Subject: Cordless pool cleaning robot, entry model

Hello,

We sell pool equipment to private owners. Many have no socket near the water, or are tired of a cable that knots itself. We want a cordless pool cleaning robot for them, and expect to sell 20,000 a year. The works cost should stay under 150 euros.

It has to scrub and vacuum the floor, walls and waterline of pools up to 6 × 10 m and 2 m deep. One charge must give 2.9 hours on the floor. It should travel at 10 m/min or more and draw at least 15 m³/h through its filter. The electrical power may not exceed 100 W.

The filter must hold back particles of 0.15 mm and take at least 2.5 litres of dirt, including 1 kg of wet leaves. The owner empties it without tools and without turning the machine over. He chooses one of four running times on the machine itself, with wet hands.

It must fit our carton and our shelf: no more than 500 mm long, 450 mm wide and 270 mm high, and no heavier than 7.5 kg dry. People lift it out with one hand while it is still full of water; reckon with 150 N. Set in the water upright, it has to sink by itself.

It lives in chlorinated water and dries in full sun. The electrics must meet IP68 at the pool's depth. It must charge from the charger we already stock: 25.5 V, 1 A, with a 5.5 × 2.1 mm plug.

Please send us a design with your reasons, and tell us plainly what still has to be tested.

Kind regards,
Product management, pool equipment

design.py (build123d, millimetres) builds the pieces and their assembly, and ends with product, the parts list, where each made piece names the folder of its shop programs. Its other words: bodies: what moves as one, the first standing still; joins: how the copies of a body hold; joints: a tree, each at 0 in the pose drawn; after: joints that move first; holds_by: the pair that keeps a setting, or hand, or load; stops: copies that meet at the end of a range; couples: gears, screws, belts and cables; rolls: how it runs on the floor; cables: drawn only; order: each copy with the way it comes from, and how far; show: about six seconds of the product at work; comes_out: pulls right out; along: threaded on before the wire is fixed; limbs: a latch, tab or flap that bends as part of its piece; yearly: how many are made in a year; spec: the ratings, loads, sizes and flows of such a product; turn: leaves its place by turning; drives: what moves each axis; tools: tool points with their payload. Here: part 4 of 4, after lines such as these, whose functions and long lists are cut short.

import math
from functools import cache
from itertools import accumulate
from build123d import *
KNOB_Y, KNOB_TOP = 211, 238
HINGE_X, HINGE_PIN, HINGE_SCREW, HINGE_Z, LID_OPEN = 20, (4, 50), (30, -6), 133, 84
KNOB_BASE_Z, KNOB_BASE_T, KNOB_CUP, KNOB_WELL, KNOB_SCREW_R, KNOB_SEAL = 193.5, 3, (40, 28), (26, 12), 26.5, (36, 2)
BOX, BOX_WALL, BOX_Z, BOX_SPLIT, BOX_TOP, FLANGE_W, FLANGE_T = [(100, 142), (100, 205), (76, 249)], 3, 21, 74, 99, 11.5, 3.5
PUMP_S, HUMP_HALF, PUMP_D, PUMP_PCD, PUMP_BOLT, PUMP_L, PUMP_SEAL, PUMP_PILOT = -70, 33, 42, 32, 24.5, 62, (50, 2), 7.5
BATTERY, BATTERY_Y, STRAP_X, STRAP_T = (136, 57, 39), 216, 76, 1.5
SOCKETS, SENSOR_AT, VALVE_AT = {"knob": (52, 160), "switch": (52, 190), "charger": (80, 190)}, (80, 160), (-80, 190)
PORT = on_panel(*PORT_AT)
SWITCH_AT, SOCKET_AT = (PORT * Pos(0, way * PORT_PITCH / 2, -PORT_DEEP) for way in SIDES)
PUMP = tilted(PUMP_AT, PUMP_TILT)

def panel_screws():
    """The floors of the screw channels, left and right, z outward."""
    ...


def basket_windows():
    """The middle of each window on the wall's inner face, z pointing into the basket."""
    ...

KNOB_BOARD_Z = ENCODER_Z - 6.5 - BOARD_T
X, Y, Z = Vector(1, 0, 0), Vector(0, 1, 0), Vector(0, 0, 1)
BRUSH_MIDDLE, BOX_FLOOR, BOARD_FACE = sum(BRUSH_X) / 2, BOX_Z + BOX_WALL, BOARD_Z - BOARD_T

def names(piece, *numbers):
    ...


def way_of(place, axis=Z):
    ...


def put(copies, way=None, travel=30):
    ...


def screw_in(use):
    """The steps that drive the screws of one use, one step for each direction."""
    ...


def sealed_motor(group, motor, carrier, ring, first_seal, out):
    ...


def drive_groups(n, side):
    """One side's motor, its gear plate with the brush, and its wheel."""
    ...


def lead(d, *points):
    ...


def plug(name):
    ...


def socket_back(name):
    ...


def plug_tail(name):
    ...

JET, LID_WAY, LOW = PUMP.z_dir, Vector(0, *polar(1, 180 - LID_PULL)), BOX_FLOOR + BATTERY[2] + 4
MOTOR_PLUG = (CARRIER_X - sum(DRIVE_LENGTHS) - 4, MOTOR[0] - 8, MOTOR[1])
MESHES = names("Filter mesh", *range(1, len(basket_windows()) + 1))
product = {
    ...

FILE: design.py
    # Rails: the pack gives 21.6 V and 7.3 A at most, through a 10 A fuse and a 35 A transistor, which the main switch turns on; a diode clamps this rail.
    # A converter makes 5 V, 1 A, and a regulator 3.3 V, 0.1 A. The main switch cuts all three drives, on charge too. There are no brakes.
    # Each gear motor has an H-bridge, limited to 1.5 A, and its Hall encoder two inputs, on one six-core lead.
    # The pump motor has a three-phase bridge with gate drivers; a shunt and a comparator limit it to 4 A, and the processor reads the current.
    # The knob's encoder, push switch and lights share one lead; the water sensor has an input.
    # The charger gives 25.5 V, 1 A through a diode and a transistor to the pack's side of the switch; it has an input, which locks the drives out.
    # Through a diode of its own it also feeds the 5 V converter, so that the processor runs on charge with the main switch off.
    # The rail feeds that converter through another diode, so that the charger's current can't flow back by this way to the drives or into the pack.
    # That transistor is off at rest. The processor turns it on only while the pack's thermistor reads 0 to 45 degrees and the leak probe is dry; a wet probe stops the drives too.
    # The leads of knob, switch and charging socket plug into sealed sockets on the housing, and are long enough to do so with the tail held back.
    # Those of pack and gear motors lie in loops, so that they are plugged in with the housing's cover beside its tub.
    "cables": [
        lead(4, plug("pack"), ((-86, 210, 67), (0, 1, 0.1)), ((-79, 228, 71), (1, 1.2, 0)), ((-58, 239, 68), X), ((20, 241, 68), X), ((33, 228, 71), (0, -1, 0.2)),
             ((20, 215, 73), -X), ((-28, 226, 71), (-1, 0.2, -0.1)), ((-52, 229, BOX_FLOOR + BATTERY[2]), (-1, 0, -0.8))),
        lead(3, plug("left"), ((-61, 152, LOW), X), ((-15, 151, LOW - 3), (1, 0, -0.3)), ((10, 153, 52), (1, 0.4, -0.7)), ((18, 168, 41), (0, 1, -0.4)),
             ((3, 181, 38), -X), ((-11, 170, 40), (0, -1, 0.2)), ((3, 159, 43), X), (MOTOR_PLUG, X)),
        lead(3, plug("right"), ((-44, 156, LOW), X), ((-28, 155, LOW - 1), (1, 0, -0.2)), ((-4, 157, 55), (1, 0.1, -0.3)), ((11, 167, 51), Y), ((0, 177, 50), -X),
             ((-MOTOR_PLUG[0], *MOTOR_PLUG[1:]), -X)),
        lead(3, plug("pump"), ((-32, 175, LOW + 1), -Y), ((-32, 164, LOW + 4), -Y), ((-16, 150, 71), X), (PUMP.offset(PUMP_S - PUMP_L).origin, JET)),
        lead(3, plug("sensor"), ((-19, 150, LOW + 1), X), ((0, 148, LOW), X), ((62, 153, LOW + 3), X), ((*SENSOR_AT, BOX_TOP - 10), Z)),
        lead(3.5, plug("knob"), ((-20, 159, LOW - 1), (1, -0.7, -0.2)), ((0, 155, LOW - 3), X), ((36, 158, LOW + 3), (1, 0, 0.3)), socket_back("knob")),
        lead(3.5, plug_tail("knob"), ((-36, 150, 122), -X), ((-50, 164, 122), Y), ((-34, 178, 127), (1, 0, 0.2)), ((-8, 183, 134), (1, 0.8, 0.6)), ((0, 200, 154), (0, 0.7, 1)),
             ((0, KNOB_Y, KNOB_BASE_Z - KNOB_WELL[1] - 3), Z), ((0, KNOB_Y, KNOB_BOARD_Z - 6.3), Z)),
        lead(3.5, plug("switch"), ((-73, 184, LOW), (1, 0.5, 0)), ((-20, 201, LOW), X), ((34, 199, LOW), X), socket_back("switch")),
        lead(3.5, plug_tail("switch"), ((53, 246, 129), Y), ((66, 260, 128), X), ((79, 247, 126), -Y), ((67, 233, 121), (-1, 0, -0.3)), ((54, 246, 114), (0, 1, -0.4)),
             ((53, 272, 97), (0.15, 1, -0.6)), ((SWITCH_AT * Pos(0, 0, -16)).position, way_of(PORT))),
        lead(3.5, plug("charger"), ((-46, 206, LOW), X), ((58, 204, LOW), X), socket_back("charger")),
        lead(3.5, plug_tail("charger"), ((88, 235, 108), (0.3, 0.5, -1)), ((94, 256, 78), (-0.1, 0.4, -1)), ((84, 263, 50), (-0.5, 0, -1)), ((68, 264, 39), -X),
             ((53, 273, 49), (-0.2, 0.8, 0.8)), ((SOCKET_AT * Pos(0, 0, -13)).position, way_of(PORT))),
    ],
    "order": [
        *drive_groups(1, 1), *drive_groups(2, -1),
        {"group": "pump motor", "steps": sealed_motor("pump motor", ["Pump motor-1", "Pump motor shaft-1"], "Pump motor cover-1", "Pump ring-1", 5, JET)},
        {"group": "main board", "steps": [put("Main board-1"), put("Leak probe-1", -Z)]},
        {"group": "cover", "steps": [
            put("Housing cover-1"), put([*names("Panel socket", 1, 2, 3), "Water sensor-1", "Relief valve-1"], Z), put(names("Locknut", 1, 2, 3, 4, 5), -Z), put("@main board", -Z, 80), *screw_in("board"),
            put("@pump motor", JET, 80), *screw_in("pump")]},
        {"group": "housing", "steps": [
            put("Motor housing-1"), put("@left motor", X, 100), put("@right motor", -X, 100), *screw_in("carriers"),
            put("Battery-1", Z, 60), put("Battery pad-1", Z), put("Battery strap-1", Z), *screw_in("strap"), put("Housing gasket-1", Z), put("@cover", Z, 40), *screw_in("cover"),
            put("Impeller-1", JET), put("Impeller screw-1", JET), put("Flow deflector-1", JET), *screw_in("deflector")]},
        {"group": "knob board", "steps": [put("Knob board-1"), put(["Encoder-1", "Encoder shaft-1"], Z)]},
        {"group": "knob", "steps": [put("Knob-1"), put("Knob dial-1", Z)]},
        {"group": "cap", "steps": [
            put("Top cap-1"), put("Magnet-2", Z), put("Knob housing-1", -Z), put("Stem ring-1", -Z), put("Stem washer-1", -Z), put("@knob board", -Z, 40), *screw_in("knob board"),
            put("Knob ring-1", -Z), put("Knob base-1", -Z), put("Cable seal-1", -Z), *screw_in("knob"), put("@knob", Z)]},
        {"group": "tail", "steps": [
            put("Rear panel-1"), put(["Main switch-1", "Charge socket-1"], way_of(PORT)), put(["Switch nut-1", "Socket nut-1"], -way_of(PORT)),
            put("Side panel left-1", way_of(PORT), 60), put("Side panel right-1", way_of(panel_screws()[-1]), 60), *screw_in("panels"), put("Port cover-1", way_of(PORT)),
            put("@cap", Z, 50), *screw_in("cap")]},
        {"group": "basket", "steps": [put("Basket-1"), *(put(mesh, way_of(place), 5) for mesh, place in zip(MESHES, basket_windows())), put("Inlet flap-1", Z, 110), put("Basket lid-1", Z)]},
        {"group": "lid", "steps": [put("Lid-1"), put("Magnet-1", -Z, 10), put("Lid strip-1", LID_WAY, 15)]},
        {"group": "hinge", "steps": [put("Hinge bracket-1"), put("Gooseneck-1", Z), put("Hinge pin-1", X, 40)]},
        {"group": "body", "steps": [put("Body-1"), put("@hinge", -Z, 80), *screw_in("hinge"), put("@lid", LID_WAY, 60), *screw_in("lid")]},
        {"group": "rear wheel", "steps": [put("Rear wheel half-1"), put("Wheel float-1", -X, 70), put("Rear wheel half-2", -X, 50), put("Rear axle-1", X, 100)]},
        put("Chassis-1"), put([*names("Drain flap", 1, 2), "Scraper-1"], -Z), put("@housing", Z, 130), *screw_in("housing"),
        put("Brush support-1", -Y), *screw_in("support"), put("@left plate", X, 150), put("@right plate", -X, 150), *screw_in("plates"), *screw_in("idlers"),
        put("Bottom cover-1", -Z, 90), *screw_in("bottom"), put(names("Lead plug", 1, 2, 3), Z), put("@tail", Y, 260), *screw_in("tail"),
        put("Tail float-1", -Y, 250), put(names("Float washer", 1, 2), -Y, 100), *screw_in("float"), put("@basket", Z, 220),
        put("@body", Z, 230), *screw_in("nose"), *screw_in("flanks"),
        put("@left wheel", X, 50), put("@right wheel", -X, 50), put("Axle washer-1", X), put("Axle washer-2", -X), *screw_in("wheels"),
        put("@left disc", X), put("@right disc", -X), put("@rear wheel", -Z, 90), *screw_in("rear axle"),
    ],
    "show": [
        {"move": {"knob.turn": 90}, "seconds": 0.6},
        {"move": {"inlet flap": 60}, "seconds": 0.2},
        {"move": {"roll": 400, "impeller": 3600}, "seconds": 2.2, "steady": True},
        {"move": {"lid": LID_OPEN, "inlet flap": 0}, "seconds": 0.8},
        {"move": {"basket": 150}, "seconds": 0.8},
        {"move": {"basket": 0}, "seconds": 0.7},
        {"move": {"lid": 0}, "seconds": 0.7},
    ],
    # 100 W is the most, on a wall; the 2.9 hours are those of cleaning the floor, with the pump throttled and 35 W in all
    "spec": {"size": [440, 400, 238], "grams": 6500, "volts": 21.6, "watts": 100, "ip": 68, "run_hours": 2.9},
}
